**Kick-off: bolt-together toy robot**

Our toy customers want a first construction kit for children of five and up: a robot that the child bolts together with the tools in the box, poses by hand, takes apart and builds again. It need not fit any other kit. We plan 100,000 kits a year.

**The figure**
- At least 270 mm tall with its arms down, and no more than 250 g without the tools.
- Hips and waist turn. The waist also leans at least 10° to each side, the head tilts at least 30° to each side, and each arm sweeps at least 180°.
- Every pose holds against one and a half times the moment of the robot's own weight. The child may retighten joints with the kit's tools.
- It stands unaided on a level floor in every pose.
- The arms can also be bent 15° out of their plane by a light push, and spring back.

**The kit**
- No more than 70 pieces, tools included, so that it is built in one sitting.
- Every piece fits our existing carton, whose longest inside dimension is 180 mm.
- No joint needs more than 0.3 N·m to tighten. Everything the child joins comes apart again.
- Indoor use. EN 71-1 applies, with the small-parts warning for children under three.

**Cost and shop**
- Factory cost of no more than €4 a kit, without the carton.
- We are a plastics moulding shop. Our moulds have no unscrewing cores, and we have no paint line. Bench labour is one short operation on a piece at most; the rest is counting into bags.

Please come back with a layout, the pieces and their materials, and a verdict on each line above.

**Design reasoning**

## What a held pose costs

The waist is the hardest joint. I allow 120 g above it, centred 80 mm up. At the 15.4° lean that this layout reaches, that gives 0.12 × 9.81 × 80 × sin 15.4° = 25 mN·m. A tilted head and outstretched arms add about 11, so the worst pose asks 36 mN·m and the brief's margin makes it 54. A level arm of 6 g, centred 48 mm out, asks only 3 mN·m.

A strip clamped between two faces can hold this by friction: 2 faces × 40 N × 0.2 × 5 mm = 80 mN·m. So every posed joint is a screw through a strip. The same screw that builds the robot is its brake, and a child can restore it.

## One grid, and how coarse

Strips 23 mm wide and 3 mm thick carry holes at one pitch P. With two pitches of leg, two from waist to shoulder, one to the neck, one to the eyes and a slanted brow on top, the height is 85.5 + 6.7 P.

| Choice | Option | Result |
|---|---|---|
| Pitch | 25 mm | 253 mm tall: too short |
| | **32 mm** | 300 mm tall; longest strip 151 mm |
| | 40 mm | five-hole strip is 183 mm: misses the carton |
| Pose joint | snap-in balls | grip fades as the plastic relaxes, and nothing can restore it |
| | **clamped strip** | retightened with the kit's tools |
| Leg | strip, two angle brackets, two screws and nuts | 12 more pieces in the kit: 71 |
| | **one U-shaped moulding** | 59 pieces |
| Foot | solid soft tyres | about 60 g each; the pair takes half the mass allowance |
| | **open ring round a hub** | wall 2.7 mm |
| Fasteners | bought steel | 32 bought items in each kit |
| | **moulded plastic** | 1.6 MPa in the shank at 40 N |

## Soft arms, a firmer frame

Bending an arm 15° over its 11 mm slot strains the surface by 1.5 × 0.262 / 11 = 3.6 %. In LDPE that takes about 1.5 N at the tip; PP, some seven times stiffer, would need about 10 N. The arms are LDPE, and so are most strips and plates.

The hip bar must not be that soft. With the waist turned 90° and leaning, each half of the bar takes 18 N·mm over 32 mm. An LDPE bar twists about 2.5° even before its holes are counted, and the whole body goes with it. HDPE brings that to about 0.5°. The spine uses the same HDPE moulding, doubled by an LDPE strip that runs on up to the neck.

A five-hole strip crosses behind the chest and carries the shoulders. Each arm lies between this strip and a rigid bracket, so both its faces rub. The chest is bolted to the two brackets and to a waist plate. One long screw forms the lean pivot and runs on through the plate's lower hole, so the chest cannot rock on the spine.

## Threads without unscrewing cores

The thread is 9 × 2 mm, coarse enough for small fingers. Screws and pins are split along their axis, so their threads leave the mould sideways. Nuts cannot do that: they are moulded with a 7.2 mm hole and tapped, which is their one bench operation.

The 17 mm screw suits every screwed joint but one. The thickest stack is 9 mm; with a 6 mm nut that leaves 2 mm showing. The lean pivot's screw is 31 mm, to reach through the waist plate.

A turning pivot tries to undo its thread with about 0.4 mN·m for each newton of clamp, or 16 mN·m at 40 N. A second nut on eight pivots would stop that, but adds eight pieces to mould and tap. Instead, two 3 mm strips of the screw's crest are 0.1 mm larger in diameter than the nut's thread and spring the hollow shank: 2 × 40 N × 0.2 × 4.5 mm = 72 mN·m of drag. The last 4 mm run free, so a nut starts by hand. Lands and taps need gauging: the fit runs from 0.06 to 0.19 mm.

The nut bears on soft strips with a 15 mm face: 40 N on 92 mm² is 0.44 MPa.

## Feet and eyes from one hub

Feet and eyes turn freely on the same 46.6 mm hub. A pin with a split, barbed end is bolted to the leg or the head, and the hub snaps over it with about 0.2 mm of end play. On the feet, a tyre squeezes the hub's flange. The tyres touch the floor about 26 mm in front of and behind the ankle axis.

## The pieces and their moulds

All are injection moulded in coloured resin: 60 mouldings from 19 moulds, two of them welded into the screwdriver.

| Pieces | Count | Material | What moulding asks |
|---|---|---|---|
| Hip bar, spine strip | 2 | HDPE | two plates, one shared mould |
| Arms, back strip | 3 | LDPE | two plates, one shared mould |
| Cross strip, tee, brow, waist plate | 4 | LDPE | two plates |
| Chest | 1 | LDPE | parting follows its bowed back |
| Shoulder brackets | 2 | PP | stepped parting, no slide |
| Waist bracket, legs | 3 | PP | two slides each |
| Hubs | 4 | PP | two slides round the drum |
| Tyres | 2 | TPE | stretched off a single core |
| Screws, long screw, pins | 18 | PP | split along the axis, one coring slide |
| Nuts | 18 | PP | cored, then tapped |
| Spanner, screwdriver, cap | 3 | ABS | driver cored from the rear, cap welded |

PP is used where a piece must stay square, hold a thread or run dry. ABS gives the tools stiffness: at 0.3 N·m the driver's 5.7 mm square bit sees about 8 MPa. Nothing is bought in, and there are no motors or cables.

## Building it and getting back in

The child bolts the waist bracket to the hip bar, then fits legs and feet, spine, cross strip, arms, the chest with its brackets, and last the head. Nuts that a spanner cannot hold are trapped: between rails in the legs, and in a hexagon in the waist bracket.

The waist's turning screw has its head under the torso. Its flats are therefore keyed in the bracket, and the spanner tightens the nut from below, between the legs. The hip screws are reached with the waist turned 90°.

## Verdicts

| Target | Verdict |
|---|---|
| 270 mm tall | Met: 300 mm |
| 250 g | To be weighed; estimate 220 g |
| Hips and waist turn | Met: all round |
| Lean 10°, head 30°, arms 180° | Met: 15.4° and 37° each way, and 203° |
| Holds 1.5 × weight | To be tested; 80 / 36 = 2.2 at the waist with 40 N of clamp |
| Stands in every pose | To be tested; the worst lean moves the centre of mass about 17 mm, of 26 mm available |
| Arms bend 15° and return | To be tested; 3.6 % strain |
| 70 pieces | Met: 59 |
| 180 mm carton | Met: 151 mm |
| 0.3 N·m | To be tested; about 0.19, and 0.25 with the tightest new thread |
| Comes apart | To be tested; threads unscrew, hubs and tyres pull off, but the force a child needs for that isn't worked out yet; only the driver's cap is welded |
| EN 71-1 | To be tested; screws and nuts are small parts, so the carton must carry the warning for children under three |
| €4 | Not costed; shared moulds, moulded fasteners and a single tapped family serve it, but resin, machine time, tapping, welding, bagging and the 19 moulds must be added up before release |
| One bench operation | Met: one tapping on each nut, one weld on the driver, none on the rest |

These weak spots stay open:
- Polyethylene relaxes under the nuts. Below about 27 N of clamp the waist loses its margin, so the child retightens it now and then. How soon, a creep test of the clamped strips must show.
- No stops are moulded in; pieces simply meet. Forced past that with the feet held, strips, legs, pins and the waist bracket start to bend at an estimated 6 to 12 N. A child pushes harder than that, so trials must show that they recover unbroken; otherwise these pieces need thicker sections, as a moulded stop would still pass the push on to them.
- Upright, the figure tips backward at about 9°, and the ankles let it rock about half a degree.

design.py (build123d, millimetres) builds the pieces and their assembly, and ends with product, the parts list, where each made piece names the folder of its shop programs. Its other words: bodies: what moves as one, the first standing still; joins: how the copies of a body hold; joints: a tree, each at 0 in the pose drawn; stops: copies that meet at the end of a range; order: each copy with the way it comes from, and how far; show: about six seconds of the product at work; beside: lies by the product; limbs: a latch, tab or flap that bends as part of its piece; yearly: how many are made in a year; spec: the ratings, loads, sizes and flows of such a product; drives: what moves each axis; tools: tool points with their payload; tolerances: datums, sizes and fits that matter, by piece. Part 1 of 2:

FILE: design.py
"""Bolt-together toy robot, 59 pieces: soft perforated strips, rigid brackets, wheels, plastic screws, and two tools."""

import math

from build123d import *


# ---------------------------------------------------------------- the building system
PITCH = 32
HOLE_D = 9.6
HOLE_LEAD = 0.4
DRAFT = 1
LEAST_DRAFT = 0.6

# Soft strips
STRIP_W = 23
STRIP_T = 3
STRIP_EDGE_R = 0.8
SLOT_L, SLOT_W = 11, 4.4
DIMPLE_L, DIMPLE_W, DIMPLE_DEPTH, DIMPLE_OFFSET = 13, 5.2, 0.4, 6.7
ARM_HOLES, SHORT_HOLES = 4, 3
CROSS_HOLES = 5  # one strip runs behind the chest from shoulder to shoulder
BROW_SPREAD = 45
BROW_VALLEY_R = 10.5
TEE_CORNER_R = 1

# Chest: a soft plate, flat where the waist plate lies on it, its sides bowed back to the shoulder brackets
CHEST_T = 2.9
CHEST_TOP, CHEST_BOTTOM = 17.5, -47.5
CHEST_HALF_TOP, CHEST_HALF_MID, CHEST_HALF_BOTTOM = 47.2, 43.2, 34.2
CHEST_TOP_R, CHEST_BOTTOM_R = 3.5, 10
CHEST_FLAT, CHEST_BOW_R, WING_ANGLE = 23, 19, 30  # moulded with the bow that it has on the figure
CHEST_BORDER, CHEST_FIELD_DEPTH = 2, 0.4
CHEST_RING_D, CHEST_RING_BORE = 19.4, 13.4
CHEST_SLOT_TRAVEL = 5

# Waist plate
WAIST_T = 2.5
WAIST_MARGIN = 10
WAIST_RING_D, WAIST_RING_H = 14.6, 0.3

# Rigid brackets and legs: a thin floor inside a rim
BRACKET_W = 22
BRACKET_T, BRACKET_FLOOR = 4, 2
BRACKET_EDGE_R = 0.7
BRACKET_HOLE_D = 9.4  # closer than in the strips, so that two screws hold a bracket square
POCKET_W, POCKET_FLOOR_R = 16.8, 0.5
INSIDE_R = 1
SHOULDER_OUTER, SHOULDER_INNER = 13, 20  # the shoulder bracket's holes, from its bend
SHOULDER_RIB = 2
SHOULDER_PAD = 7.5  # from the inner hole to the end of the hollow under the chest
TIP_EASE_FROM, TIP_EASE = 5, 12  # the inner flange's tip slopes away from the chest's bow
WAIST_REACH, WAIST_RISE = PITCH / 2, 18.5  # the waist bracket's holes, from its corner
WAIST_CORNER_R = 3
LEG_L = 2 * PITCH
LEG_T = 3
LEG_REACH = 15
LEG_CORNER_R = 1.5
LEG_SINK = 1
LEG_RING_D, LEG_RING_H = 15.4, 0.15

# Thread of all screws, pins and nuts: 9 x 2, right-hand, with flat crests and roots
THREAD_D, THREAD_PITCH, THREAD_DEPTH = 9, 2, 1
THREAD_FLANK, GROOVE_ROOT_W = 30, 0.4
THREAD_RUNOUT = 2  # plain shank under the head
CREST_D = THREAD_D - 0.1  # the nut's thread has the screw's form, with 0.2 of play at the flanks
# Locking lands: two strips of crest stand 0.1 over the nut's thread and spring the hollow shank with about 40 N.
# Their drag of about 70 N mm exceeds the 0.4 N mm a newton of clamp by which a turning pivot would undo the thread.
LOCK_D, LOCK_W = THREAD_D + 0.1, 3
LOCK_L, LOCK_FREE = 13, 4  # from the head; two turns at the tip run free, so that a nut starts by hand
LOCK_BAND, TAP_BAND = [0, 0.09], [0, 0.04]  # on the lands and on the nut's major diameter, so that every pair grips
TIP_CHAMFER = 0.8
FACE_DRAFT = 1.5  # on the flat faces of pieces that part along their axis

# Screws and nut
SCREW_L = 17
LONG_SCREW_L = 31  # through the spine, the waist bracket and the waist plate, in which its red tip stands
HEAD_D, HEAD_H, HEAD_EDGE_R = 15.6, 5.5, 1.1
SOCKET_AF, SOCKET_R = 6.1, 0.6
SOCKET_DEPTH, SOCKET_FLOOR_R = 3.5, 0.4  # leaves a floor of 2 between head and shank
HEAD_ROOT_R = 0.3  # under the head, within the lead of a hole
SHANK_CORE_D, SHANK_FLOOR = 4.2, 2  # bore of the cored shank, and what is left solid at its tip
SHANK_AF = 7.6  # flats along the short screw's parting line
KEYHOLE_AF = SHANK_AF + 0.2  # the waist bracket's foot holds its screw by the flats, so the spanner alone tightens the waist
NUT_AF, NUT_H, NUT_CORNER_R = 16, 6, 0.8
NUT_LAND_D, NUT_CROWN = 15, 20  # a wide face, which the soft strips bear without creeping away
NUT_MOUTH_D = THREAD_D + 0.4
NUT_CORE_D = 7.2  # three turns, tapped in a cored hole, because the moulds have no unscrewing cores
NUT_REACH = (NUT_AF / 2 - NUT_CORNER_R) / math.cos(math.radians(30)) + NUT_CORNER_R  # from its axis to a corner
NUT_PINCH_AF = NUT_AF - 0.15  # a trap pinches its nut, which then stays put until the screw comes
NUT_TRAP_AF, CRUSH_RIB_R, NUT_STOP_W = NUT_AF + 0.4, 0.8, 2

# Axle pin
PIN_THREAD_L = 15
PIN_RUNOUT = 1  # the thread runs on into the leg's thin tab, so that the nut seats before the thread ends
COLLAR_D, COLLAR_T = 16, 2
HEX_COLLAR_T = 2.5  # the collar at the thread is a hexagon for the spanner
PIN_SHOULDER = 12
NECK_D = 9.6
FLUTE_L, FLUTE_W, FLUTE_RIB = 6.5, 2.4, 1.6
FLUTE_FLOOR = 2.8  # from the axis
AXLE_D, AXLE_END_D = 9.8, 10  # waisted like the drafted bore, so that a hub runs close at both ends
BARB_D, BARB_TIP_D, BARB_L = 11, 9, 3.6
BARB_LAND = 0.5
BARB_RAMP = 45  # holds a wheel on in play and lets it go under a firm pull
PRONG_GAP = 3.6
PRONG_ROOT = 5  # unslit axle inside the hub
PIN_CORE_END = PIN_SHOULDER + PRONG_ROOT - 1.2

# Wheel hub
HUB_D, HUB_L = 46.6, 23
FLANGE_T, FLANGE_EDGE_R, FLANGE_CONE = 3.4, 0.9, 0.4
FLANGE_LIP, FLANGE_STEP = 2, 0.4
DRUM_D = 41
DRUM_RIBS, DRUM_RIB_W, DRUM_RIB_H = 4, 1.8, 1.3
DISH_IN_R, DISH_OUT_R, DISH_STEP, DISH_DEPTH = 11.8, 18.9, 1, 3.5
WINDOWS, WINDOW_IN_D, WINDOW_OUT_D = 3, 24.4, 37
WINDOW_WALL, WINDOW_FLOOR = 1.8, 2
RING_BORE, SLEEVE_D, SLEEVE_BORE = 21.6, 13.4, 10
SPOKE_T, SPOKE_SPREAD = 1.2, 15
SLEEVE_RELIEF, SLEEVE_LEAD = 0.15, 0.3  # the sleeve ends short, so that the collar bears at its rim, on the spokes
SLEEVE_L = HUB_L - 2 * DISH_DEPTH
DISH_SLOPE = (DISH_DEPTH - DISH_STEP) / (DISH_OUT_R - DISH_IN_R)

# Tyre
TYRE_D, TYRE_W = 63, 31
TYRE_RIM_D, TYRE_MOUTH_D = 52.6, 48.4
TYRE_WALL = 2.7  # an open ring
TYRE_EDGE_R = 0.4
TYRE_SEAT_DEPTH = 10
TYRE_SLEEVE_T, TYRE_LEDGE_W = 2, 2.5  # one rim turns in as a sleeve, with a ledge under the hub's flange
TYRE_GRIP = 1.2  # the sleeve squeezes the flange and closes over its lip

# Spanner
SPANNER_T, SPANNER_W, SPANNER_L = 4.5, 15, 83
SPANNER_RIM, SPANNER_WEB = 1.6, 2.3
SPANNER_EYE_D = 4.2
SPANNER_CORNER_R, SPANNER_EDGE = 0.6, 0.3
JAW_W, JAW_ANGLE, JAW_OFFSET = NUT_AF + 0.4, 9, -2
JAW_SEAM_W, JAW_SEAM_DEPTH = 0.8, 0.15  # only a mark, as it crosses the root of the jaw
JAW_ROOT_R = 2
FIXED_JAW_BACK = [(9.5, 12.2), (-3.5, 14.2), (-15.2, 3.6)]
JAW_THROAT = [(15.5, 8.8), (22, SPANNER_W / 2)]
LOOSE_JAW_BACK = [(-11.8, -11.5), (-11.2, -14.8), (-5, -17), (3.6, -16.6)]
JAW_HEEL = [(11, -10.6), (22, -SPANNER_W / 2)]
GRIP_PANEL_END = [(14.2, 7.4), (16.2, -6.5)]
CROWN_PANEL = [(10, 9.8), (-3, 12.7), (-12.2, 5.9), (3, 7.9), (3.4, 6.6)]
LOOSE_JAW_PANEL = [(-8.6, -13.4), (-4.5, -15.3), (0.4, -15.3), (0, -12)]
WORM_AT, WORM_L, WORM_W, WORM_WEB = 9.2, 12.6, 8.6, 1.2
WORM_CORE_D, WORM_RIBS, WORM_RIB_T, WORM_RIB_W, WORM_LEAD_ANGLE = 3.4, 4, 1.5, 7, 10

# Screwdriver, along its axis from the tip
BIT_AF, BIT_L = SOCKET_AF - 0.4, 9.5
SHAFT_D, SHAFT_END = 10.6, 48
FERRULE_D, FERRULE_END_D, FERRULE_END = 20, 23.4, 64.5
BULB_D, BULB_MID_D, BULB_MID, BULB_END = 39, 35.4, 79, 98
CAP_H, CAP_BAND = 17, 1.8
DRIVER_WALL = 2.4  # hollow handle
SCOOPS, SCOOP_R, SCOOP_FROM, SCOOP_TO = 4, 120, (12.6, 66), (19.3, 91)
SPIGOT_L, SPIGOT_T, SPIGOT_PLAY = 3, 1.2, 0.15  # step joint under the cap
RIDGE_H, RIDGE_W, RIDGE_TIP = 0.3, 0.8, 0.2  # energy director for the ultrasonic weld
SEAM_CHAMFER = 0.3

# ---------------------------------------------------------------- the figure
LEFT_ARM_ANGLE, RIGHT_ARM_ANGLE = 230, 43  # from +x toward +z; left and right as seen from the front
FOOT_Z = TYRE_W - TYRE_SEAT_DEPTH + HUB_L  # top of the foot hubs
ANKLE_Z = FOOT_Z - DISH_DEPTH + PIN_SHOULDER
HIP_Z = ANKLE_Z + LEG_L
WAIST_Z = HIP_Z + STRIP_T + WAIST_RISE
SHOULDER_Z = WAIST_Z + 2 * PITCH
NECK_Z = SHOULDER_Z + PITCH
EYE_Z = NECK_Z + PITCH
SHOULDER_X = 2 * PITCH
SPINE_Y = WAIST_REACH  # front of the spine, which is two strips deep from waist to shoulders
CROSS_Y = SPINE_Y - STRIP_T
ARM_Y = CROSS_Y - STRIP_T

WING_SIN, WING_COS = math.sin(math.radians(WING_ANGLE)), math.cos(math.radians(WING_ANGLE))
WING_GRIP = CHEST_T + BRACKET_T
WING_X = SHOULDER_X - SHOULDER_OUTER - SHOULDER_INNER * WING_COS + WING_GRIP * WING_SIN  # upper chest screw, on the chest's face
WING_HOLE = (WING_X - CHEST_FLAT - CHEST_BOW_R * WING_SIN) / WING_COS  # from the end of the bow to that screw
CHEST_Y = ARM_Y - (SHOULDER_INNER + WING_HOLE) * WING_SIN - WING_GRIP * WING_COS - CHEST_BOW_R * (1 - WING_COS)


def tan(degrees):
    return math.tan(math.radians(degrees))


def row(holes):
    """Hole centres of a straight strip, about its middle."""
    return [((k - (holes - 1) / 2) * PITCH, 0) for k in range(holes)]


def soft_strip(outline, holes, spans, dimpled):
    """A flat strip about z = 0. spans: (x, y, angle) between two holes, where a slot makes it easy to bend."""
    places = [Location((x, y), angle) for x, y, angle in spans]
    with BuildPart() as strip:
        extrude(outline, amount=STRIP_T / 2, both=True)
        fillet(strip.edges().filter_by(Axis.Z, reverse=True), STRIP_EDGE_R)
        with BuildSketch():
            with Locations(*holes):
                Circle(HOLE_D / 2)
            with Locations(*places):
                SlotOverall(SLOT_L, SLOT_W)
        extrude(amount=STRIP_T, both=True, mode=Mode.SUBTRACT)
        faces = strip.faces().filter_by(Plane.XY)
        chamfer([edge for face in faces for wire in face.inner_wires() for edge in wire.edges()], HOLE_LEAD)
        if dimpled:
            for side in (1, -1):
                with BuildSketch(Plane.XY.offset(side * STRIP_T / 2)):
                    with Locations(*places):
                        with GridLocations(0, 2 * DIMPLE_OFFSET, 1, 2):
                            SlotOverall(DIMPLE_L, DIMPLE_W)
                extrude(amount=-side * DIMPLE_DEPTH, taper=30, mode=Mode.SUBTRACT)
    return strip.part


def straight_strip(holes):
    with BuildSketch() as outline:
        SlotCenterToCenter((holes - 1) * PITCH, STRIP_W)
    return soft_strip(outline.sketch, row(holes), [(x, y, 0) for x, y in row(holes - 1)], dimpled=True)


def make_short_strip():
    return straight_strip(SHORT_HOLES)


def make_arm():
    return straight_strip(ARM_HOLES)


def make_cross_strip():
    return straight_strip(CROSS_HOLES)


def make_tee():
    """The head: a three-hole bar for the eyes and the brow, and a stem down to the neck."""
    with BuildSketch() as outline:
        SlotCenterToCenter(2 * PITCH, STRIP_W)
        SlotCenterPoint((0, -PITCH / 2), (0, 0), STRIP_W - 0.02)
        fillet([v for v in outline.vertices() if abs(v.Y + STRIP_W / 2) < 0.1 and abs(v.X) < STRIP_W], TEE_CORNER_R)
    spans = [(-PITCH / 2, 0, 0), (PITCH / 2, 0, 0), (0, -PITCH / 2, 90)]
    return soft_strip(outline.sketch, [*row(3), (0, -PITCH)], spans, dimpled=False)


def make_brow():
    """A right-angle strip, hung by its corner hole."""
    angles = (90 - BROW_SPREAD, 90 + BROW_SPREAD)
    ends = [Vector(PITCH, 0).rotate(Axis.Z, angle) for angle in angles]
    with BuildSketch() as outline:
        for end in ends:
            SlotCenterPoint(end / 2, end, STRIP_W)
        valley = [v for v in outline.vertices() if abs(v.X) < 0.1 and v.Y > STRIP_W / 2]
        fillet(valley, BROW_VALLEY_R)
    spans = [(end.X / 2, end.Y / 2, angle) for end, angle in zip(ends, angles)]
    return soft_strip(outline.sketch, [(0, 0), *ends], spans, dimpled=False)


def behind_chest(depth, reach=80):
    """All that lies deeper than depth under the chest's bowed face, which is at z = 0 in the middle."""
    radius = CHEST_BOW_R - depth
    with BuildPart() as room:
        with BuildSketch(Plane.XZ):
            with BuildLine():
                flat = Line((0, -depth), (CHEST_FLAT, -depth))
                bow = JernArc(flat @ 1, flat % 1, radius, -WING_ANGLE)
                wing = PolarLine(bow @ 1, reach, -WING_ANGLE)
                Polyline(wing @ 1, ((wing @ 1).X, -reach), (0, -reach), flat @ 0)
            make_face()
            mirror(about=Plane.YZ)
        extrude(amount=2 * reach, both=True)
    return room.part


def make_chest():
    """Origin in the middle upper hole, face toward +z."""
    lower_holes = [(side * PITCH / 2, -PITCH) for side in (-1, 1)]
    slots = [(side * (PITCH + CHEST_SLOT_TRAVEL / 2), 0) for side in (-1, 1)]
    with BuildSketch() as outline:
        with BuildLine():
            side = ThreePointArc((CHEST_HALF_TOP, CHEST_TOP), (CHEST_HALF_MID, -PITCH / 2), (CHEST_HALF_BOTTOM, CHEST_BOTTOM))
            mirror(about=Plane.YZ)
            Line((-CHEST_HALF_TOP, CHEST_TOP), side @ 0)
            Line((-CHEST_HALF_BOTTOM, CHEST_BOTTOM), side @ 1)
        make_face()
        fillet(outline.vertices().group_by(Axis.Y)[-1], CHEST_TOP_R)
        fillet(outline.vertices().group_by(Axis.Y)[0], CHEST_BOTTOM_R)
    with BuildSketch() as sunk:
        add(outline.sketch)
        offset(amount=-CHEST_BORDER)
        with Locations((0, 0), *lower_holes):
            Circle(CHEST_RING_D / 2, mode=Mode.SUBTRACT)
            Circle(CHEST_RING_BORE / 2)
        with Locations(*slots):
            SlotCenterToCenter(CHEST_SLOT_TRAVEL, CHEST_RING_D, mode=Mode.SUBTRACT)
            SlotCenterToCenter(CHEST_SLOT_TRAVEL, CHEST_RING_BORE)
    face, field_floor, back = (behind_chest(depth) for depth in (0, CHEST_FIELD_DEPTH, CHEST_T))
    with BuildPart() as field:
        extrude(sunk.sketch, amount=PITCH, both=True)
        add(field_floor, mode=Mode.SUBTRACT)
    with BuildPart() as chest:
        extrude(outline.sketch, amount=PITCH, both=True)
        add(face, mode=Mode.INTERSECT)
        front = [f for f in chest.faces() if f.normal_at().Z > 0.5]
        fillet([e for f in front for e in f.edges() if sum(e in g.edges() for g in front) == 1], STRIP_EDGE_R)
        add(back, mode=Mode.SUBTRACT)
        add(field.part, mode=Mode.SUBTRACT)
        with BuildSketch():
            with Locations((0, 0), *lower_holes):
                Circle(HOLE_D / 2)
            with Locations(*slots):
                SlotCenterToCenter(CHEST_SLOT_TRAVEL, HOLE_D)
        extrude(amount=PITCH, both=True, mode=Mode.SUBTRACT)
    return chest.part


def make_waist_plate():
    """Two rows of three holes, about z = 0; the upper row lies behind the chest."""
    with BuildPart() as plate:
        with BuildSketch():
            RectangleRounded(PITCH + 2 * WAIST_MARGIN, PITCH + 2 * WAIST_MARGIN, WAIST_MARGIN)
        extrude(amount=WAIST_T / 2, both=True)
        fillet(plate.edges().filter_by(Axis.Z, reverse=True), STRIP_EDGE_R)
        with BuildSketch(Plane.XY.offset(WAIST_T / 2)):
            with GridLocations(PITCH / 2, PITCH, 3, 2):
                Circle(WAIST_RING_D / 2)
        extrude(amount=WAIST_RING_H, taper=30)
        with GridLocations(PITCH / 2, PITCH, 3, 2):
            Cylinder(HOLE_D / 2, 2 * WAIST_T, mode=Mode.SUBTRACT)
        chamfer(plate.edges().filter_by(GeomType.CIRCLE).filter_by(lambda e: abs(e.radius - HOLE_D / 2) < 0.01), HOLE_LEAD)
    return plate.part


def bracket_flange(reach, mitre):
    """One flange of a bracket: its back on z = 0, the bend on the y axis, its round end about x = reach."""
    with BuildPart() as flange:
        with BuildSketch():
            SlotCenterPoint((0, 0), (reach, 0), BRACKET_W)
        extrude(amount=BRACKET_T, taper=DRAFT)
        fillet(flange.edges().group_by(Axis.Z)[-1], BRACKET_EDGE_R)
        split(bisect_by=Plane.YZ.rotated((0, mitre, 0)), keep=Keep.TOP)
    return flange.part


def flange_hole(reach, seat=None, flats=BRACKET_W):
    """The hole in a flange. seat: the height at which it has a lead-in; flats: its width along the flange, if it keys the screw."""
    with BuildSketch() as section:
        with Locations((reach, 0)):
            Circle(BRACKET_HOLE_D / 2)
            Rectangle(flats, BRACKET_W, mode=Mode.INTERSECT)
    with BuildPart() as hole:
        extrude(section.sketch, amount=BRACKET_T + INSIDE_R, both=True)
        if seat:
            extrude(Pos(0, 0, seat - HOLE_LEAD) * section.sketch, amount=2 * HOLE_LEAD, taper=-30)
    return hole.part


def head_pocket(reach):
    """The D-shaped hollow inside a flange's rim, in which a screw head lies."""
    with BuildPart() as pocket:
        with BuildSketch(Plane.XY.offset(BRACKET_FLOOR)) as outline:
            with Locations((reach, 0)):
                Circle(POCKET_W / 2)
                Rectangle(POCKET_W / 2, POCKET_W, align=(Align.MAX, Align.CENTER))
            fillet(outline.vertices().group_by(Axis.X)[0], 2)
        extrude(amount=BRACKET_T, taper=-2 * DRAFT)
        fillet(pocket.edges().group_by(Axis.Z)[0], POCKET_FLOOR_R)
    return pocket.part


SHOULDER_WING = Rot(0, WING_ANGLE, 0) * Rot(0, 0, 180)  # the inner flange's frame in the shoulder bracket


def make_shoulder_bracket():
    """An obtuse bracket: the outer flange takes the arm's screw, the inner one the chest's. A rib parts their hollows."""
    outer, inner = (bracket_flange(reach, WING_ANGLE / 2) for reach in (SHOULDER_OUTER, SHOULDER_INNER))
    pocket = head_pocket(SHOULDER_OUTER)
    outer_hole, inner_hole = flange_hole(SHOULDER_OUTER, BRACKET_FLOOR), flange_hole(SHOULDER_INNER)
    near, far = SHOULDER_OUTER - POCKET_W / 2 - SHOULDER_RIB, (SHOULDER_PAD - SHOULDER_INNER) * WING_COS + BRACKET_FLOOR * WING_SIN
    with BuildPart() as hollow:
        with BuildSketch(Plane.XY.offset(BRACKET_FLOOR)):
            with Locations(((near + far) / 2, 0)):
                RectangleRounded(near - far, POCKET_W - 0.4, INSIDE_R)
        extrude(amount=BRACKET_W, taper=-DRAFT)
        split(bisect_by=Plane(SHOULDER_WING).offset(BRACKET_FLOOR), keep=Keep.TOP)
    with BuildPart() as bracket:
        add(SHOULDER_WING * inner)
        split(bisect_by=Plane(SHOULDER_WING * Pos(SHOULDER_INNER + TIP_EASE_FROM, 0, BRACKET_T) * Rot(0, TIP_EASE, 0)), keep=Keep.BOTTOM)
        add(outer)
        add([pocket, hollow.part, outer_hole, SHOULDER_WING * inner_hole], mode=Mode.SUBTRACT)
    return bracket.part


WAIST_UPRIGHT = Rot(0, 90, 0) * Rot(0, 0, 180)  # the upright's frame in the waist bracket


def make_waist_bracket():
    """A right-angle bracket: its foot swivels on the hip bar and keys the screw there, and the spine leans on its upright."""
    foot, upright = (bracket_flange(reach, 45) for reach in (WAIST_REACH, WAIST_RISE))
    foot_pocket = head_pocket(WAIST_REACH)
    foot_hole, upright_hole = flange_hole(WAIST_REACH, BRACKET_FLOOR, KEYHOLE_AF), flange_hole(WAIST_RISE)
    with BuildPart() as bracket:
        add(foot)
        add(WAIST_UPRIGHT * upright)
        fillet(bracket.edges().filter_by(Axis.Y).sort_by_distance((0, 0, 0))[0], WAIST_CORNER_R)
        fillet(bracket.edges().filter_by(Axis.Y).sort_by_distance((BRACKET_T, 0, BRACKET_T))[0], INSIDE_R)
        add([foot_pocket, foot_hole, WAIST_UPRIGHT * upright_hole], mode=Mode.SUBTRACT)
        trap = Plane(WAIST_UPRIGHT * Pos(WAIST_RISE, 0, BRACKET_FLOOR))
        with BuildSketch(trap):  # nut trap
            RegularPolygon(NUT_TRAP_AF / 2, 6, major_radius=False)
        extrude(amount=BRACKET_T, taper=-DRAFT, mode=Mode.SUBTRACT)
        with BuildSketch(trap):  # its crush ribs
            with PolarLocations(NUT_PINCH_AF / 2 + CRUSH_RIB_R, 6, 30):
                Circle(CRUSH_RIB_R)
        extrude(amount=BRACKET_T - BRACKET_FLOOR - HOLE_LEAD)
    return bracket.part


def make_leg():
    """A U-bracket about its tabs' common axis z, the web toward -y.
    A nut slides in between the rails of a tab, and wedges there as it meets the stop that puts it under the hole."""
    web_back = LEG_T - LEG_REACH
    channel_w = NUT_PINCH_AF - 2 * (-web_back - NUT_AF / 4) * tan(LEAST_DRAFT)
    with BuildPart() as leg:
        with BuildSketch():
            with BuildLine():
                half = BRACKET_W / 2 - LEG_REACH * tan(LEAST_DRAFT)
                Polyline((-half, 0), (-BRACKET_W / 2, -LEG_REACH), (BRACKET_W / 2, -LEG_REACH), (half, 0))
                ThreePointArc((half, 0), (0, half), (-half, 0))
            make_face()
        extrude(amount=LEG_L / 2, both=True)
        fillet(leg.edges().filter_by(Axis.X).group_by(Axis.Y)[0], LEG_CORNER_R)
        with BuildSketch(Plane.XZ.offset(-web_back)):
            Rectangle(2 * BRACKET_W, LEG_L - 2 * BRACKET_T)
        extrude(amount=-PITCH, taper=-DRAFT, mode=Mode.SUBTRACT)
        with BuildSketch(Plane.XZ.offset(-web_back)):  # nut channels
            Rectangle(channel_w, LEG_L - 2 * (BRACKET_FLOOR + (-web_back - NUT_LAND_D / 2) * tan(LEAST_DRAFT)))
        extrude(amount=-PITCH, taper=-LEAST_DRAFT, mode=Mode.SUBTRACT)
        fillet(leg.edges().filter_by(Axis.X).filter_by_position(Axis.Y, web_back - 0.1, web_back + 0.1), INSIDE_R)
        with BuildSketch(Plane.XZ.offset(-web_back)):  # nut stops
            with GridLocations(0, LEG_L - 2 * BRACKET_T + BRACKET_FLOOR, 1, 2):
                Rectangle(NUT_STOP_W, BRACKET_T - BRACKET_FLOOR + 2 * HOLE_LEAD)
        extrude(amount=web_back + NUT_REACH, taper=DRAFT)
        with Locations(Plane.XY.offset(LEG_L / 2), -Plane.XY.offset(-LEG_L / 2)):
            CounterSinkHole(HOLE_D / 2, HOLE_D / 2 + HOLE_LEAD, depth=2 * BRACKET_T, counter_sink_angle=90)
        with BuildSketch(Plane.XZ.offset(LEG_REACH)):
            with GridLocations(0, PITCH / 2, 1, 3):
                Circle(LEG_RING_D / 2)
        extrude(amount=LEG_RING_H, taper=45)
        with Locations(Plane.XZ.offset(LEG_REACH + LEG_RING_H)):
            with GridLocations(0, PITCH / 2, 1, 3):
                CounterSinkHole(HOLE_D / 2, HOLE_D / 2 + LEG_SINK, depth=2 * LEG_T, counter_sink_angle=90)
    return leg.part


def helical(points, z, degrees):
    """A section of (radius, height) points, swept up along the thread's helix from where that passes z."""
    with BuildPart() as turn:
        with BuildLine() as path:
            Helix(THREAD_PITCH, THREAD_PITCH * degrees / 360, THREAD_D / 2)
        with BuildSketch(Plane.XZ):
            Polygon(*points, align=None)
        sweep(path=path.line, is_frenet=True)
    return Pos(0, 0, z) * Rot(0, 0, 360 * z / THREAD_PITCH) * turn.part


def threaded_shank(length, runout):
    """The shank from z = 0 down to its tip, with its thread and the locking lands toward +x and -x."""
    radius, root, outer = CREST_D / 2, THREAD_D / 2 - THREAD_DEPTH, LOCK_D / 2 + 0.2
    turns = math.ceil((length - runout) / THREAD_PITCH) + 1
    mouth = GROOVE_ROOT_W / 2 + (outer - root) * tan(THREAD_FLANK)
    groove = helical([(root, -GROOVE_ROOT_W / 2), (outer, -mouth), (outer, mouth), (root, GROOVE_ROOT_W / 2)], -runout - THREAD_PITCH, 360)
    with BuildPart() as shank:
        with BuildSketch(Plane.XZ):
            dome = radius * tan(4 * FACE_DRAFT)
            Polygon((0, 0), (0, -length), (radius - TIP_CHAMFER, dome - length), (radius, dome + TIP_CHAMFER - length), (radius, 0), align=None)
        revolve(axis=Axis.Z)
        with BuildSketch():
            Circle(LOCK_D / 2)
            Rectangle(2 * LOCK_D, LOCK_W, mode=Mode.INTERSECT)
        extrude(amount=-min(LOCK_L, length - LOCK_FREE))
        for turn in range(turns):
            add(Pos(0, 0, -turn * THREAD_PITCH) * groove, mode=Mode.SUBTRACT)
    return shank.part


def screw_core(length):
    """The square socket and the hollow of the shank below it."""
    with BuildPart() as core:
        with BuildSketch(Plane.XY.offset(HEAD_H)):
            RectangleRounded(SOCKET_AF, SOCKET_AF, SOCKET_R)
        extrude(amount=-SOCKET_DEPTH, taper=DRAFT)
        fillet(core.edges().group_by(Axis.Z)[0], SOCKET_FLOOR_R)
        with BuildSketch(Plane.XY.offset(HEAD_H - SOCKET_DEPTH)):
            Circle(SHANK_CORE_D / 2)
        extrude(amount=-(HEAD_H - SOCKET_DEPTH + length - SHANK_FLOOR), taper=DRAFT)
    return core.part


def screw(length, flats=None):
    """Origin in the middle of the face that bears, shank toward -z."""
    shank, core = threaded_shank(length, THREAD_RUNOUT), screw_core(length)
    cone = (HEAD_D - HOLE_D) / 2 * tan(FACE_DRAFT)
    with BuildPart() as body:
        with BuildSketch(Plane.XZ) as profile:
            neck = CREST_D / 2 - 0.02
            Polygon((0, -HOLE_LEAD), (neck, -HOLE_LEAD), (neck, 0), (HOLE_D / 2, 0), (HEAD_D / 2, cone), (HEAD_D / 2, HEAD_H - 4 * cone), (0, HEAD_H), align=None)
            fillet(profile.vertices().group_by(Axis.X)[-1].sort_by(Axis.Y)[-1], HEAD_EDGE_R)
            fillet(profile.vertices().sort_by_distance((neck, 0, 0))[0], HEAD_ROOT_R)
        revolve(axis=Axis.Z)
        add(shank)
        add(core, mode=Mode.SUBTRACT)
        if flats:
            with BuildSketch():
                with GridLocations(0, flats + HEAD_D / 2, 1, 2):
                    Rectangle(HEAD_D, HEAD_D / 2)
            extrude(amount=-length, mode=Mode.SUBTRACT)
    return body.part


def make_screw():
    return screw(SCREW_L, SHANK_AF)


def make_long_screw():
    return screw(LONG_SCREW_L)


def hexagon_nut(bore_d):
    """Origin in the middle of the face that bears, body toward -z."""
    bore, mouth, land = bore_d / 2, NUT_MOUTH_D / 2, NUT_LAND_D / 2
    rim = NUT_REACH + 1
    drop, lead = (rim - land) * tan(NUT_CROWN), (mouth - bore) * tan(THREAD_FLANK)
    with BuildPart() as nut:
        with BuildSketch(Plane.XY.offset(-NUT_H / 2)) as outline:
            RegularPolygon(NUT_AF / 2, 6, major_radius=False)
            fillet(outline.vertices(), NUT_CORNER_R)
        extrude(amount=NUT_H / 2, both=True, taper=DRAFT)
        with BuildSketch(Plane.XZ):
            Polygon((bore, -lead), (bore, lead - NUT_H), (mouth, -NUT_H), (land, -NUT_H), (rim, drop - NUT_H), (rim, -drop), (land, 0), (mouth, 0), align=None)
        revolve(axis=Axis.Z, mode=Mode.INTERSECT)
    return nut.part


def make_nut():
    return hexagon_nut(THREAD_D)


def pin_core():
    """The hollow that runs from the pin's threaded end to just below its slit."""
    with BuildPart() as core:
        with BuildSketch(Plane.XY.offset(-PIN_THREAD_L)):
            Circle(SHANK_CORE_D / 2)
        extrude(amount=PIN_THREAD_L + PIN_CORE_END, taper=LEAST_DRAFT)
    return core.part


def make_axle_pin():
    """A stud with a hexagon for the spanner, a collar whose rim bears on a hub, and a split axle that snaps through the hub.
    Origin as on a screw, axle toward +z."""
    shank, core = threaded_shank(PIN_THREAD_L, PIN_RUNOUT), pin_core()
    collar, neck, axle = COLLAR_D / 2, NECK_D / 2, AXLE_END_D / 2
    cone = (collar - neck) * tan(FACE_DRAFT)
    barb = PIN_SHOULDER + SLEEVE_L - SLEEVE_LEAD
    crest = barb + (BARB_D / 2 - axle) / tan(BARB_RAMP)
    with BuildPart() as excess:
        with BuildSketch(Plane.XY.offset(barb - 1)):  # the barbs fade out toward the slit, where the prongs cannot give
            Circle(BARB_D)
            SlotOverall(BARB_D + 0.1, AXLE_D + 0.1, rotation=90, mode=Mode.SUBTRACT)
        extrude(amount=2 * BARB_L)
        with BuildSketch(Plane.XY.offset(PIN_SHOULDER / 2)):
            Circle(COLLAR_D)
            RegularPolygon(NUT_AF / 2, 6, major_radius=False, rotation=30, mode=Mode.SUBTRACT)
        extrude(amount=-PIN_SHOULDER)
    with BuildPart() as pin:
        with BuildSketch(Plane.XZ):
            Polygon((0, 0), (neck, 0), (NUT_REACH, (NUT_REACH - neck) * tan(FACE_DRAFT)), (NUT_REACH, HEX_COLLAR_T), (neck, HEX_COLLAR_T + 4 * cone),
                    (neck, PIN_SHOULDER - COLLAR_T - 4 * cone), (collar, PIN_SHOULDER - COLLAR_T), (collar, PIN_SHOULDER), (axle, PIN_SHOULDER + cone),
                    (AXLE_D / 2, PIN_SHOULDER + SLEEVE_L / 2), (axle, barb),
                    (BARB_D / 2, crest), (BARB_D / 2, crest + BARB_LAND), (BARB_TIP_D / 2, barb + BARB_L - 4 * cone), (0, barb + BARB_L), align=None)
        revolve(axis=Axis.Z)
        add(excess.part, mode=Mode.SUBTRACT)
        add(shank)
        add(core, mode=Mode.SUBTRACT)
        for side in (1, -1):
            with BuildSketch(Plane.YZ.offset(side * FLUTE_FLOOR)):
                with Locations((0, (HEX_COLLAR_T + PIN_SHOULDER - COLLAR_T) / 2)):
                    with GridLocations(FLUTE_W + FLUTE_RIB, 0, 2, 1):
                        RectangleRounded(FLUTE_W, FLUTE_L, 0.6)
            extrude(amount=side * neck, taper=-DRAFT, mode=Mode.SUBTRACT)
            with BuildSketch(Plane.YZ):
                with Locations((0, PIN_SHOULDER + PRONG_ROOT)):
                    SlotOverall(2 * HUB_L, PRONG_GAP, rotation=90, align=(Align.MIN, Align.CENTER))
            extrude(amount=side * BARB_D, taper=-DRAFT, mode=Mode.SUBTRACT)
    return pin.part


def make_hub():
    """A spool about z = 0 with dished faces. Its windows are pockets from either face in turn, which keeps the walls even."""
    half, dish = HUB_L / 2, SLEEVE_L / 2
    floor = Plane(origin=(DISH_IN_R, 0, WINDOW_FLOOR - dish), z_dir=(DISH_SLOPE, 0, 1))
    with BuildPart() as window:
        with BuildSketch(Plane.XY.offset(half)) as sector:
            Circle(WINDOW_OUT_D / 2)
            Circle(WINDOW_IN_D / 2, mode=Mode.SUBTRACT)
            with PolarLocations(HUB_D / 4, 2 * WINDOWS, 90 / WINDOWS):
                Rectangle(HUB_D / 2, WINDOW_WALL, mode=Mode.SUBTRACT)
        extrude(sector.sketch.faces().sort_by(Axis.X)[-1], amount=-HUB_L, taper=LEAST_DRAFT)
        split(bisect_by=floor, keep=Keep.TOP)
    with BuildPart() as hub:
        with BuildSketch(Plane.XZ) as profile:
            bore = SLEEVE_BORE / 2
            mouth, step = bore + dish * tan(LEAST_DRAFT), HUB_D / 2 - FLANGE_STEP
            Polygon((bore, 0), (DRUM_D / 2, 0), (DRUM_D / 2, half - FLANGE_T - FLANGE_CONE), (step, half - FLANGE_T), (step, half - FLANGE_LIP - FLANGE_STEP),
                    (HUB_D / 2, half - FLANGE_LIP), (HUB_D / 2, half), (DISH_OUT_R + 0.3, half), (DISH_OUT_R, half - DISH_STEP), (DISH_IN_R, dish),
                    (COLLAR_D / 2 - SLEEVE_LEAD, dish), (mouth + SLEEVE_LEAD, dish - SLEEVE_RELIEF), (mouth, dish - SLEEVE_RELIEF - SLEEVE_LEAD), align=None)
            fillet(profile.vertices().group_by(Axis.X)[-1].sort_by(Axis.Y)[-1], FLANGE_EDGE_R)
        revolve(axis=Axis.Z)
        with BuildSketch():
            with PolarLocations(DRUM_D / 2, DRUM_RIBS):
                Trapezoid(DRUM_RIB_W + 0.6, 2 * DRUM_RIB_H, 80, rotation=-90)
        extrude(amount=half - FLANGE_T + FLANGE_CONE)
        with BuildSketch(Plane.XY.offset(dish)):
            Circle(RING_BORE / 2)
            Circle(SLEEVE_D / 2, mode=Mode.SUBTRACT)
            for spread in (-SPOKE_SPREAD, SPOKE_SPREAD):
                with PolarLocations(RING_BORE / 2, WINDOWS, 180 / WINDOWS + spread):
                    Rectangle(RING_BORE / 2, SPOKE_T, mode=Mode.SUBTRACT)
        extrude(amount=-dish, taper=LEAST_DRAFT, mode=Mode.SUBTRACT)
        mirror(about=Plane.XY)
        with PolarLocations(0, WINDOWS):
            add(window.part, mode=Mode.SUBTRACT)
            add(Rot(0, 180, 0) * window.part, mode=Mode.SUBTRACT)
    return hub.part


def make_tyre():
    """A soft, open barrel about z = 0. The hub's flange snaps into the sleeve that hangs from its upper rim."""
    half, mouth, seat = TYRE_W / 2, TYRE_MOUTH_D / 2, TYRE_W / 2 - TYRE_SEAT_DEPTH
    grip, lip = (HUB_D - TYRE_GRIP) / 2, seat + FLANGE_LIP
    bead, sleeve, ledge = grip - FLANGE_STEP, grip + TYRE_SLEEVE_T, grip - TYRE_LEDGE_W
    with BuildPart() as tyre:
        with BuildSketch(Plane.XZ) as section:
            with BuildLine():
                tread = ThreePointArc((TYRE_RIM_D / 2, -half), (TYRE_D / 2, 0), (TYRE_RIM_D / 2, half))
                lining = ThreePointArc((mouth, 1 - half), (TYRE_D / 2 - TYRE_WALL, 0), (mouth, half - 1))
                Polyline(tread @ 0, (mouth, -half), lining @ 0)
                Polyline(tread @ 1, (mouth, half), lining @ 1)
            make_face()
            fillet([v for v in section.vertices() if abs(v.Y) > half - 0.1], TYRE_EDGE_R)
            root = seat + FLANGE_T + 1
            Polygon((mouth, half - 1), (bead, seat + FLANGE_T), (bead, lip + FLANGE_STEP), (grip, lip), (grip, seat), (ledge, seat), (ledge, seat - TYRE_SLEEVE_T),
                    (sleeve, seat - TYRE_SLEEVE_T), (sleeve + 0.2, root), (TYRE_RIM_D / 2 + 1, root), (mouth + 1, half - 1), align=None)
        revolve(axis=Axis.Z)
    return tyre.part


def make_spanner():
    """One piece in the shape of an adjustable spanner, about z = 0; the jaw opens toward -x."""
    jaw = Location((0, JAW_OFFSET), JAW_ANGLE)
    worm = jaw * Pos(WORM_AT, 0)
    seam_r = (JAW_SEAM_W**2 / 4 + JAW_SEAM_DEPTH**2) / (2 * JAW_SEAM_DEPTH)
    with BuildSketch() as outline:
        with BuildLine():
            crown = ThreePointArc(*FIXED_JAW_BACK)
            ThreePointArc(crown @ 0, *JAW_THROAT)
            Polyline(crown @ 1, *LOOSE_JAW_BACK[:2])
            ThreePointArc(*LOOSE_JAW_BACK[1:])
            heel = ThreePointArc(LOOSE_JAW_BACK[-1], *JAW_HEEL)
            Line(heel @ 1, (SPANNER_L, -SPANNER_W / 2))
            ThreePointArc((SPANNER_L, -SPANNER_W / 2), (SPANNER_L + SPANNER_W / 2, 0), (SPANNER_L, SPANNER_W / 2))
            Line((SPANNER_L, SPANNER_W / 2), JAW_THROAT[-1])
        make_face()
        with Locations(jaw):
            Rectangle(2 * JAW_W, JAW_W, align=(Align.MAX, Align.CENTER), mode=Mode.SUBTRACT)
        tips = outline.vertices().filter_by(lambda v: v.X < -JAW_W / 2)
        fillet(tips, SPANNER_CORNER_R)
        roots = [outline.vertices().sort_by_distance((jaw * Pos(0, side * JAW_W / 2)).position)[0] for side in (1, -1)]
        fillet(roots, JAW_ROOT_R)
        fillet(outline.vertices().sort_by_distance((*LOOSE_JAW_BACK[-1], 0))[0], SPANNER_CORNER_R)
        fillet(outline.vertices().filter_by(lambda v: WORM_AT / 2 < v.X < SPANNER_L / 2), SPANNER_W / 2)
    with BuildSketch() as panels:
        with BuildLine():
            half = SPANNER_W / 2 - SPANNER_RIM
            grip = Polyline((SPANNER_L, half), (JAW_THROAT[-1][0], half), *GRIP_PANEL_END, (JAW_HEEL[-1][0], -half), (SPANNER_L, -half))
            ThreePointArc(grip @ 1, (SPANNER_L + half, 0), grip @ 0)
        make_face()
        with BuildLine():
            crown = ThreePointArc(*CROWN_PANEL[:3])
            Polyline(crown @ 1, *CROWN_PANEL[3:], crown @ 0)
        make_face()
        Polygon(*LOOSE_JAW_PANEL, align=None)
    with BuildPart() as spanner:
        extrude(outline.sketch, amount=SPANNER_T / 2, both=True)
        chamfer(spanner.edges().filter_by(Axis.Z, reverse=True), SPANNER_EDGE)
        for side in (1, -1):
            with BuildSketch(Plane.XY.offset(side * SPANNER_WEB / 2)):
                add(panels.sketch)
            extrude(amount=side * SPANNER_T, mode=Mode.SUBTRACT)
            with BuildSketch(Plane.XY.offset(side * WORM_WEB / 2)):
                with Locations(worm):
                    RectangleRounded(WORM_W, WORM_L, SPANNER_CORNER_R)
            extrude(amount=side * SPANNER_T, mode=Mode.SUBTRACT)
            with BuildSketch(Plane(jaw * Pos(JAW_SEAM_W, -JAW_W / 4) * Rot(90, 0, 0))):  # the seam of the sliding jaw
                with Locations((0, side * (SPANNER_T / 2 + seam_r - JAW_SEAM_DEPTH))):
                    Circle(seam_r)
            extrude(amount=JAW_W, mode=Mode.SUBTRACT)
        with Locations((SPANNER_L - 1, 0)):
            Cylinder(SPANNER_EYE_D / 2, 2 * SPANNER_T, mode=Mode.SUBTRACT)
        with Locations(worm * Rot(90, 0, 0)):  # the adjusting worm, in relief
            Cylinder(WORM_CORE_D / 2, WORM_L + 1)
        for rib in range(WORM_RIBS):
            along = (rib - (WORM_RIBS - 1) / 2) * (WORM_L - 1) / WORM_RIBS
            with BuildSketch(Plane(worm * Pos(0, along) * Rot(0, 0, WORM_LEAD_ANGLE) * Rot(90, 0, 0))):
                Ellipse(WORM_RIB_W / 2, SPANNER_T / 2 - 0.05)
            extrude(amount=WORM_RIB_T / 2, both=True)
    return spanner.part


def scoop_centre():
    """Centre (radius, height) of the ball that hollows a finger scoop between its two ends on the bulb."""
    start, end = Vector(*SCOOP_FROM), Vector(*SCOOP_TO)
    rise = math.sqrt(SCOOP_R**2 - (end - start).length ** 2 / 4)
    centre = (start + end) / 2 + (end - start).normalized().rotate(Axis.Z, -90) * rise
    return centre.X, centre.Y


def driver_hollow():
    """The room inside the screwdriver's handle and shaft."""
    radius, height = scoop_centre()
    with BuildPart() as hollow:
        with BuildSketch(Plane.XZ):
            with BuildLine():
                bore = SHAFT_D / 2 - DRIVER_WALL
                wall = Polyline((0, BULB_END), (0, BIT_L / 2), (BIT_AF / 5, BIT_L / 2), (BIT_AF / 4, BIT_L + 1.5), (bore - 0.4, BIT_L + 3), (bore, SHAFT_END + DRIVER_WALL),
                                (FERRULE_D / 2 - DRIVER_WALL + 0.2, SHAFT_END + DRIVER_WALL + 0.5), (FERRULE_END_D / 2 - DRIVER_WALL, FERRULE_END + 0.6))
                bulb = ThreePointArc(wall @ 1, (BULB_MID_D / 2 - DRIVER_WALL, BULB_MID + 0.4), (BULB_D / 2 - DRIVER_WALL - 0.1, BULB_END - 2 * SPIGOT_L))
                Polyline(bulb @ 1, (BULB_D / 2 - DRIVER_WALL, BULB_END), wall @ 0)
            make_face()
        revolve(axis=Axis.Z)
        with Locations((0, 0, height)):
            with PolarLocations(radius, SCOOPS):
                Sphere(SCOOP_R + DRIVER_WALL - 0.3, mode=Mode.SUBTRACT)
    return hollow.part


def make_screwdriver():
    """Square bit at the origin, handle toward +z."""
    radius, height = scoop_centre()
    hollow = driver_hollow()
    with BuildPart() as driver:
        with BuildSketch(Plane.XZ) as profile:
            with BuildLine():
                stem = Polyline((0, BULB_END), (0, BIT_L), (SHAFT_D / 2 - 1, BIT_L), (SHAFT_D / 2 - 0.4, BIT_L + 1.5), (SHAFT_D / 2, SHAFT_END),
                                (FERRULE_D / 2, SHAFT_END), (FERRULE_END_D / 2, FERRULE_END))
                bulb = ThreePointArc(stem @ 1, (BULB_MID_D / 2, BULB_MID), (BULB_D / 2 - 0.1, BULB_END - 2 * SPIGOT_L))
                Polyline(bulb @ 1, (BULB_D / 2, BULB_END), stem @ 0)
            make_face()
            fillet([v for v in profile.vertices() if abs(v.Y - SHAFT_END) < 0.1 and v.X > SHAFT_D / 2 + 1], 2)
        revolve(axis=Axis.Z)
        with BuildSketch(Plane.XY.offset(BIT_L)):
            RectangleRounded(BIT_AF + 0.2, BIT_AF + 0.2, SOCKET_R + 0.2)
        extrude(amount=-BIT_L, taper=LEAST_DRAFT)
        chamfer(driver.edges().group_by(Axis.Z)[0], 0.4)
        with Locations((0, 0, height)):
            with PolarLocations(radius, SCOOPS):
                Sphere(SCOOP_R, mode=Mode.SUBTRACT)
        add(hollow, mode=Mode.SUBTRACT)
    return driver.part


def make_driver_cap():
    """The dome that closes the handle; its seam is at z = 0."""
    outer = BULB_D / 2
    spigot, ridge = outer - DRIVER_WALL - SPIGOT_PLAY, outer - DRIVER_WALL / 2
    with BuildPart() as cap:
        with BuildSketch(Plane.XZ):
            with BuildLine():
                dome = TangentArc((0, CAP_H), (outer - 0.03, CAP_BAND), tangent=(1, 0))
                lining = TangentArc((0, CAP_H - DRIVER_WALL), (spigot - SPIGOT_T - 0.1, SEAM_CHAMFER), tangent=(1, 0))
                Line(dome @ 0, lining @ 0)
                Polyline(dome @ 1, (outer, SEAM_CHAMFER), (outer - SEAM_CHAMFER, 0),
                         (ridge + RIDGE_W / 2, 0), (ridge + RIDGE_TIP / 2, -RIDGE_H), (ridge - RIDGE_TIP / 2, -RIDGE_H), (ridge - RIDGE_W / 2, 0),
                         (spigot, 0), (spigot - 0.05, 0.4 - SPIGOT_L), (spigot - 0.3, -SPIGOT_L), (spigot - SPIGOT_T, -SPIGOT_L), lining @ 1)
            make_face()
        revolve(axis=Axis.Z)
    return cap.part


# ---------------------------------------------------------------- where everything stands
FRONT, BACK, DOWN = Rot(90, 0, 0), Rot(-90, 0, 0), Rot(180, 0, 0)  # a piece's +z toward the viewer, away from them, and to the floor
UPRIGHT = Rot(0, 0, 90)
SIDES = (-1, 1)


def bolt(seat, grip, turn=0, nut=0, bore=HOLE_D + 2 * HOLE_LEAD):
    """Places of a screw on its seat and of its nut, run up tight on a stack of that grip. turn, nut: how each stands about the axis.
    bore: the opening on whose edge the slightly conical head bears."""
    sink = (bore - HOLE_D) / 2 * tan(FACE_DRAFT)
    return seat * Pos(0, 0, -sink) * Rot(0, 0, turn), seat * Pos(0, 0, -grip) * Rot(0, 0, nut)

shoulder_brackets = [Pos(s * (SHOULDER_X - SHOULDER_OUTER), ARM_Y, SHOULDER_Z) * FRONT * Rot(0, 0, 90 - 90 * s) for s in SIDES]
arms = [Pos(s * SHOULDER_X, ARM_Y + STRIP_T / 2, SHOULDER_Z) * FRONT * Rot(0, 0, angle) * Pos(1.5 * PITCH, 0) for s, angle in zip(SIDES, (LEFT_ARM_ANGLE, RIGHT_ARM_ANGLE))]
waist_plate_y = CHEST_Y + CHEST_T + WAIST_RING_H + WAIST_T / 2
back_y = SPINE_Y + 2 * STRIP_T

hip_bolts = [bolt(Pos(s * PITCH, 0, HIP_Z + STRIP_T), STRIP_T + BRACKET_FLOOR, 35, nut=30) for s in SIDES]
waist_bolt = bolt(Pos(0, 0, HIP_Z + STRIP_T + BRACKET_FLOOR), BRACKET_FLOOR + STRIP_T, nut=20, bore=HOLE_D)
lean_bolt = bolt(Pos(0, back_y, WAIST_Z) * BACK, 2 * STRIP_T + BRACKET_FLOOR, nut=30)
spine_bolt = bolt(Pos(0, back_y, SHOULDER_Z - PITCH) * BACK, 2 * STRIP_T, nut=30)
centre_bolt = bolt(Pos(0, back_y, SHOULDER_Z) * BACK, 3 * STRIP_T)
belly_bolts = [bolt(Pos(s * PITCH / 2, CHEST_Y, SHOULDER_Z - PITCH) * FRONT, waist_plate_y + WAIST_T / 2 - CHEST_Y, turn, bore=CHEST_RING_BORE) for s, turn in zip(SIDES, (45, 30))]
wing_bolts = [bolt(place * SHOULDER_WING * Pos(SHOULDER_INNER, 0, WING_GRIP), WING_GRIP, turn, nut=30, bore=CHEST_RING_BORE) for place, turn in zip(shoulder_brackets, (35, 70))]
arm_bolts = [bolt(place * Pos(SHOULDER_OUTER, 0, BRACKET_FLOOR), BRACKET_FLOOR + 2 * STRIP_T, turn, bore=HOLE_D) for place, turn in zip(shoulder_brackets, (45, 75))]
neck_bolt = bolt(Pos(0, SPINE_Y, NECK_Z) * FRONT, 2 * STRIP_T, 85)
brow_bolt = bolt(Pos(0, SPINE_Y, EYE_Z) * FRONT, 2 * STRIP_T, 20)
ankle_pins = [bolt(Pos(s * PITCH, 0, ANKLE_Z) * DOWN, BRACKET_FLOOR, turn, nut=30, bore=HOLE_D) for s, turn in zip(SIDES, (60, 125))]
eye_pins = [bolt(Pos(s * PITCH, SPINE_Y, EYE_Z) * FRONT, STRIP_T, 95, nut=s * BROW_SPREAD, bore=HOLE_D) for s in SIDES]
screwed = [*hip_bolts, waist_bolt, spine_bolt, centre_bolt, *belly_bolts, *wing_bolts, *arm_bolts, neck_bolt, brow_bolt]  # Screw-1 to 13, Nut-1 to 13
pinned = [*ankle_pins, *eye_pins]  # Axle pin-1 to 4, Nut-14 to 17
eye_y = SPINE_Y - PIN_SHOULDER - SLEEVE_L / 2

# The tools lie on the floor, to the left
DRIVER_AT, DRIVER_HEADING, DRIVER_TILT = (-165, 80, 3.6), 40, 10.2
SPANNER_AT, SPANNER_HEADING = (-200, 190, SPANNER_T / 2), 40
driver_place = Pos(*DRIVER_AT) * Rot(0, 0, DRIVER_HEADING) * Rot(0, 90 - DRIVER_TILT, 0) * Rot(0, 0, 45)

if __name__ == "__main__":
    short_strip, arm, leg, shoulder_bracket = make_short_strip(), make_arm(), make_leg(), make_shoulder_bracket()
    short_screw, nut, axle_pin, hub, tyre = make_screw(), make_nut(), make_axle_pin(), make_hub(), make_tyre()
    assembly = Compound(children=[
        Pos(0, 0, HIP_Z + STRIP_T / 2) * short_strip,  # Hip bar-1
        *[Pos(s * PITCH, 0, ANKLE_Z + LEG_L / 2) * leg for s in SIDES],  # Leg
        *[Pos(s * PITCH, 0, FOOT_Z - HUB_L / 2) * Rot(0, 0, turn) * hub for s, turn in zip(SIDES, (45, 135))],  # Hub
        *[Pos(s * PITCH, 0, TYRE_W / 2) * tyre for s in SIDES],  # Tyre
        Pos(0, WAIST_REACH, HIP_Z + STRIP_T) * Rot(0, 0, -90) * make_waist_bracket(),  # Waist bracket-1
        Pos(0, SPINE_Y + STRIP_T / 2, SHOULDER_Z - PITCH) * FRONT * UPRIGHT * short_strip,  # Spine strip-1
        Pos(0, back_y - STRIP_T / 2, (WAIST_Z + NECK_Z) / 2) * FRONT * UPRIGHT * arm,  # Back strip-1
        Pos(0, CROSS_Y + STRIP_T / 2, SHOULDER_Z) * FRONT * make_cross_strip(),  # Cross strip-1
        *[place * shoulder_bracket for place in shoulder_brackets],  # Shoulder bracket
        *[place * arm for place in arms],  # Arm
        Pos(0, CHEST_Y, SHOULDER_Z) * FRONT * make_chest(),  # Chest-1
        Pos(0, waist_plate_y, SHOULDER_Z - 1.5 * PITCH) * FRONT * make_waist_plate(),  # Waist plate-1
        Pos(0, SPINE_Y + STRIP_T / 2, EYE_Z) * FRONT * make_tee(),  # Tee-1
        Pos(0, back_y - STRIP_T / 2, EYE_Z) * FRONT * make_brow(),  # Brow-1
        *[Pos(s * PITCH, eye_y, EYE_Z) * FRONT * Rot(0, 0, turn) * hub for s, turn in zip(SIDES, (90, 0))],  # Hub
        *[place * short_screw for place, _ in screwed],  # Screw
        *[place * axle_pin for place, _ in pinned],  # Axle pin
        lean_bolt[0] * make_long_screw(),  # Long screw-1
        *[place * nut for _, place in (*screwed, *pinned, lean_bolt)],  # Nut
        Pos(*SPANNER_AT) * Rot(0, 0, SPANNER_HEADING) * make_spanner(),  # Spanner-1
        driver_place * make_screwdriver(),  # Screwdriver-1
        driver_place * Pos(0, 0, BULB_END + RIDGE_H) * make_driver_cap(),  # Driver cap-1
    ])


def thread(male, start, end):
    return [{"male": male, "d": THREAD_D, "pitch": THREAD_PITCH, "from": [0, 0, start], "to": [0, 0, end]}]


def moulded(folder, material, colour, **more):
    return {"folder": folder, "material": material, "finish": colour + " plastic", **more}


def hinge(name, on, moves, at, axis, **more):
    return {"name": name, "type": "hinge", "on": on, "moves": moves, "at": at, "axis": axis, **more}


def put(copy, way, travel=25):
    return {"put": [copy], "from": list(way), "travel": travel}


def head_way(place):
    return [round(v, 6) for v in Plane(place).z_dir]


def screw_in(copy, place):
    """A screw or pin is turned into a nut that already lies in its trap."""
    return {**put(copy, head_way(place)), "lead": THREAD_PITCH, "at": list(place.position)}


def fasten(male, female, places):
    """A screw or pin is pushed through the stack, and its nut is run on."""
    way = head_way(places[0])
    return [put(male, way), {**put(female, [-v for v in way], 15), "lead": THREAD_PITCH, "at": list(places[1].position)}]


UP, BELOW, AHEAD, BEHIND = (0, 0, 1), (0, 0, -1), (0, -1, 0), (0, 1, 0)
THREADED = [*[f"Screw-{k}" for k in range(1, len(screwed) + 1)], *[f"Axle pin-{k}" for k in range(1, len(pinned) + 1)], "Long screw-1"]  # in the order of their nuts
PALE, BLUE, GREY, RED = "#c3d0e6", "#2778c0", "#8490b0", "#e8502a"
LEAN, NOD, ARM_IN, ARM_OVER, BROW_TILT = 15.4, 37.3, 10.1, 13.2, 6.4
ARM_BEND = 20  # forward or back from the first slot: what an arm springs back from at once
ARM_ROOT = row(ARM_HOLES - 1)[0]
BROW_RANGE = [-BROW_TILT, BROW_TILT]
LEFT_ARM_RANGE = [90 - ARM_OVER - LEFT_ARM_ANGLE, 270 + ARM_IN - LEFT_ARM_ANGLE]
RIGHT_ARM_RANGE = [-90 - ARM_IN - RIGHT_ARM_ANGLE, 90 + ARM_OVER - RIGHT_ARM_ANGLE]

product = {
    "name": "Bolt-together toy robot",
    "yearly": 100000,
    # Hip bar and spine strip carry the upper body and are of the stiffer polyethylene.
    "pieces": {
        "Hip bar": moulded("short_strip", "HDPE", "#f9bd2a"),
        "Spine strip": moulded("short_strip", "HDPE", PALE),
        "Back strip": moulded("arm", "LDPE", PALE),
        "Arm": moulded("arm", "LDPE", PALE),
        "Cross strip": moulded("cross_strip", "LDPE", PALE),
        "Tee": moulded("tee", "LDPE", RED),
        "Brow": moulded("brow", "LDPE", "#94c840"),
        "Chest": moulded("chest", "LDPE", BLUE),
        "Waist plate": moulded("waist_plate", "LDPE", PALE),
        "Shoulder bracket": moulded("shoulder_bracket", "PP", PALE),
        "Waist bracket": moulded("waist_bracket", "PP", PALE),
        "Leg": moulded("leg", "PP", BLUE),
        "Hub": moulded("hub", "PP", PALE),
        "Tyre": moulded("tyre", "TPE", "#f47a30"),
        "Screw": moulded("screw", "PP", GREY, threads=thread(True, -THREAD_RUNOUT, -SCREW_L)),
        "Long screw": moulded("long_screw", "PP", RED, threads=thread(True, -THREAD_RUNOUT, -LONG_SCREW_L)),
        "Axle pin": moulded("axle_pin", "PP", "#f8ac28", threads=thread(True, -PIN_RUNOUT, -PIN_THREAD_L)),
        "Nut": moulded("nut", "PP", GREY, threads=thread(False, 0, -NUT_H)),
        "Spanner": moulded("spanner", "ABS", "#8da0bb"),
        "Screwdriver": moulded("screwdriver", "ABS", "#dc1420"),
        "Driver cap": moulded("driver_cap", "ABS", "#dc1420"),
    },
    # The lands are never under size, and the nut's tap is ground to the thread's size, without the usual clearance at its crest.
    "tolerances": {
        **{name: {"features": [{"at": [0, 0, -LOCK_L / 2], "d": LOCK_D, "size": LOCK_BAND}]} for name in ("Screw", "Long screw", "Axle pin")},
        "Nut": {"features": [{"at": [0, 0, -NUT_H / 2], "d": THREAD_D, "size": TAP_BAND}]},
    },
    # Every screw, pin and nut unscrews so that the kit can be rebuilt; each stands as fixed in one body
    "bodies": {
        "right foot": ["Hub-2", "Tyre-2"],
        "right leg": ["Leg-2", "Screw-2", "Nut-2", "Axle pin-2", "Nut-15"],
        "hips": ["Hip bar-1"],
        "left leg": ["Leg-1", "Screw-1", "Nut-1", "Axle pin-1", "Nut-14"],
        "left foot": ["Hub-1", "Tyre-1"],
        "waist": ["Waist bracket-1", "Screw-3", "Nut-3", "Long screw-1", "Nut-18"],
        "torso": ["Spine strip-1", "Back strip-1", "Cross strip-1", "Shoulder bracket-1", "Shoulder bracket-2", "Chest-1", "Waist plate-1",
                  *[f"{part}-{k}" for k in range(4, 13) for part in ("Screw", "Nut")]],
        "left arm": ["Arm-1"],
        "right arm": ["Arm-2"],
        "head": ["Tee-1", "Screw-13", "Nut-13", "Axle pin-3", "Nut-16", "Axle pin-4", "Nut-17"],
        "brow": ["Brow-1"],
        "left eye": ["Hub-3"],
        "right eye": ["Hub-4"],
    },
    "joins": [
        *[[male, f"Nut-{k}", "press"] for k, male in enumerate(THREADED, 1)],  # the locking lands, 0.1 tight in the thread; the tools still turn them
        *[[f"Tyre-{k}", f"Hub-{k}", "press"] for k in (1, 2)],  # the sleeve squeezes the flange, and its bead also closes over the lip
        *[[f"Hub-{k}", f"Axle pin-{k}", "snap"] for k in range(1, 5)],  # the barbs only keep the hub on: it spins freely and pulls off
        ["Driver cap-1", "Screwdriver-1", "weld"],  # ultrasonic; the cap stands on its ridge, as it does before that melts
    ],
    # holds_by names the two faces that the pivot's screw and nut press together. The locking lands keep the thread still as it turns.
    "joints": [
        hinge("right ankle", "right foot", "right leg", [PITCH, 0, FOOT_Z - HUB_L / 2], UP),
        hinge("right hip", "right leg", "hips", [PITCH, 0, HIP_Z], UP, holds_by=["Hip bar-1", "Leg-2"]),
        hinge("left hip", "hips", "left leg", [-PITCH, 0, HIP_Z], UP, holds_by=["Hip bar-1", "Leg-1"]),
        hinge("left ankle", "left leg", "left foot", [-PITCH, 0, FOOT_Z - HUB_L / 2], UP),
        hinge("waist turn", "hips", "waist", [0, 0, HIP_Z + STRIP_T], UP, holds_by=["Hip bar-1", "Waist bracket-1"]),
        hinge("waist lean", "waist", "torso", [0, SPINE_Y, WAIST_Z], AHEAD, range=[-LEAN, LEAN], holds_by=["Waist bracket-1", "Spine strip-1"]),
        hinge("left shoulder", "torso", "left arm", [-SHOULDER_X, ARM_Y, SHOULDER_Z], AHEAD, range=LEFT_ARM_RANGE, holds_by=["Shoulder bracket-1", "Arm-1"]),
        hinge("right shoulder", "torso", "right arm", [SHOULDER_X, ARM_Y, SHOULDER_Z], AHEAD, range=RIGHT_ARM_RANGE, holds_by=["Shoulder bracket-2", "Arm-2"]),
        hinge("neck", "torso", "head", [0, SPINE_Y + STRIP_T, NECK_Z], AHEAD, range=[-NOD, NOD], holds_by=["Back strip-1", "Tee-1"]),
        hinge("brow", "head", "brow", [0, SPINE_Y + STRIP_T, EYE_Z], AHEAD, range=BROW_RANGE, holds_by=["Tee-1", "Brow-1"]),
        hinge("left eye", "head", "left eye", [-PITCH, eye_y, EYE_Z], AHEAD),
        hinge("right eye", "head", "right eye", [PITCH, eye_y, EYE_Z], AHEAD),
    ],
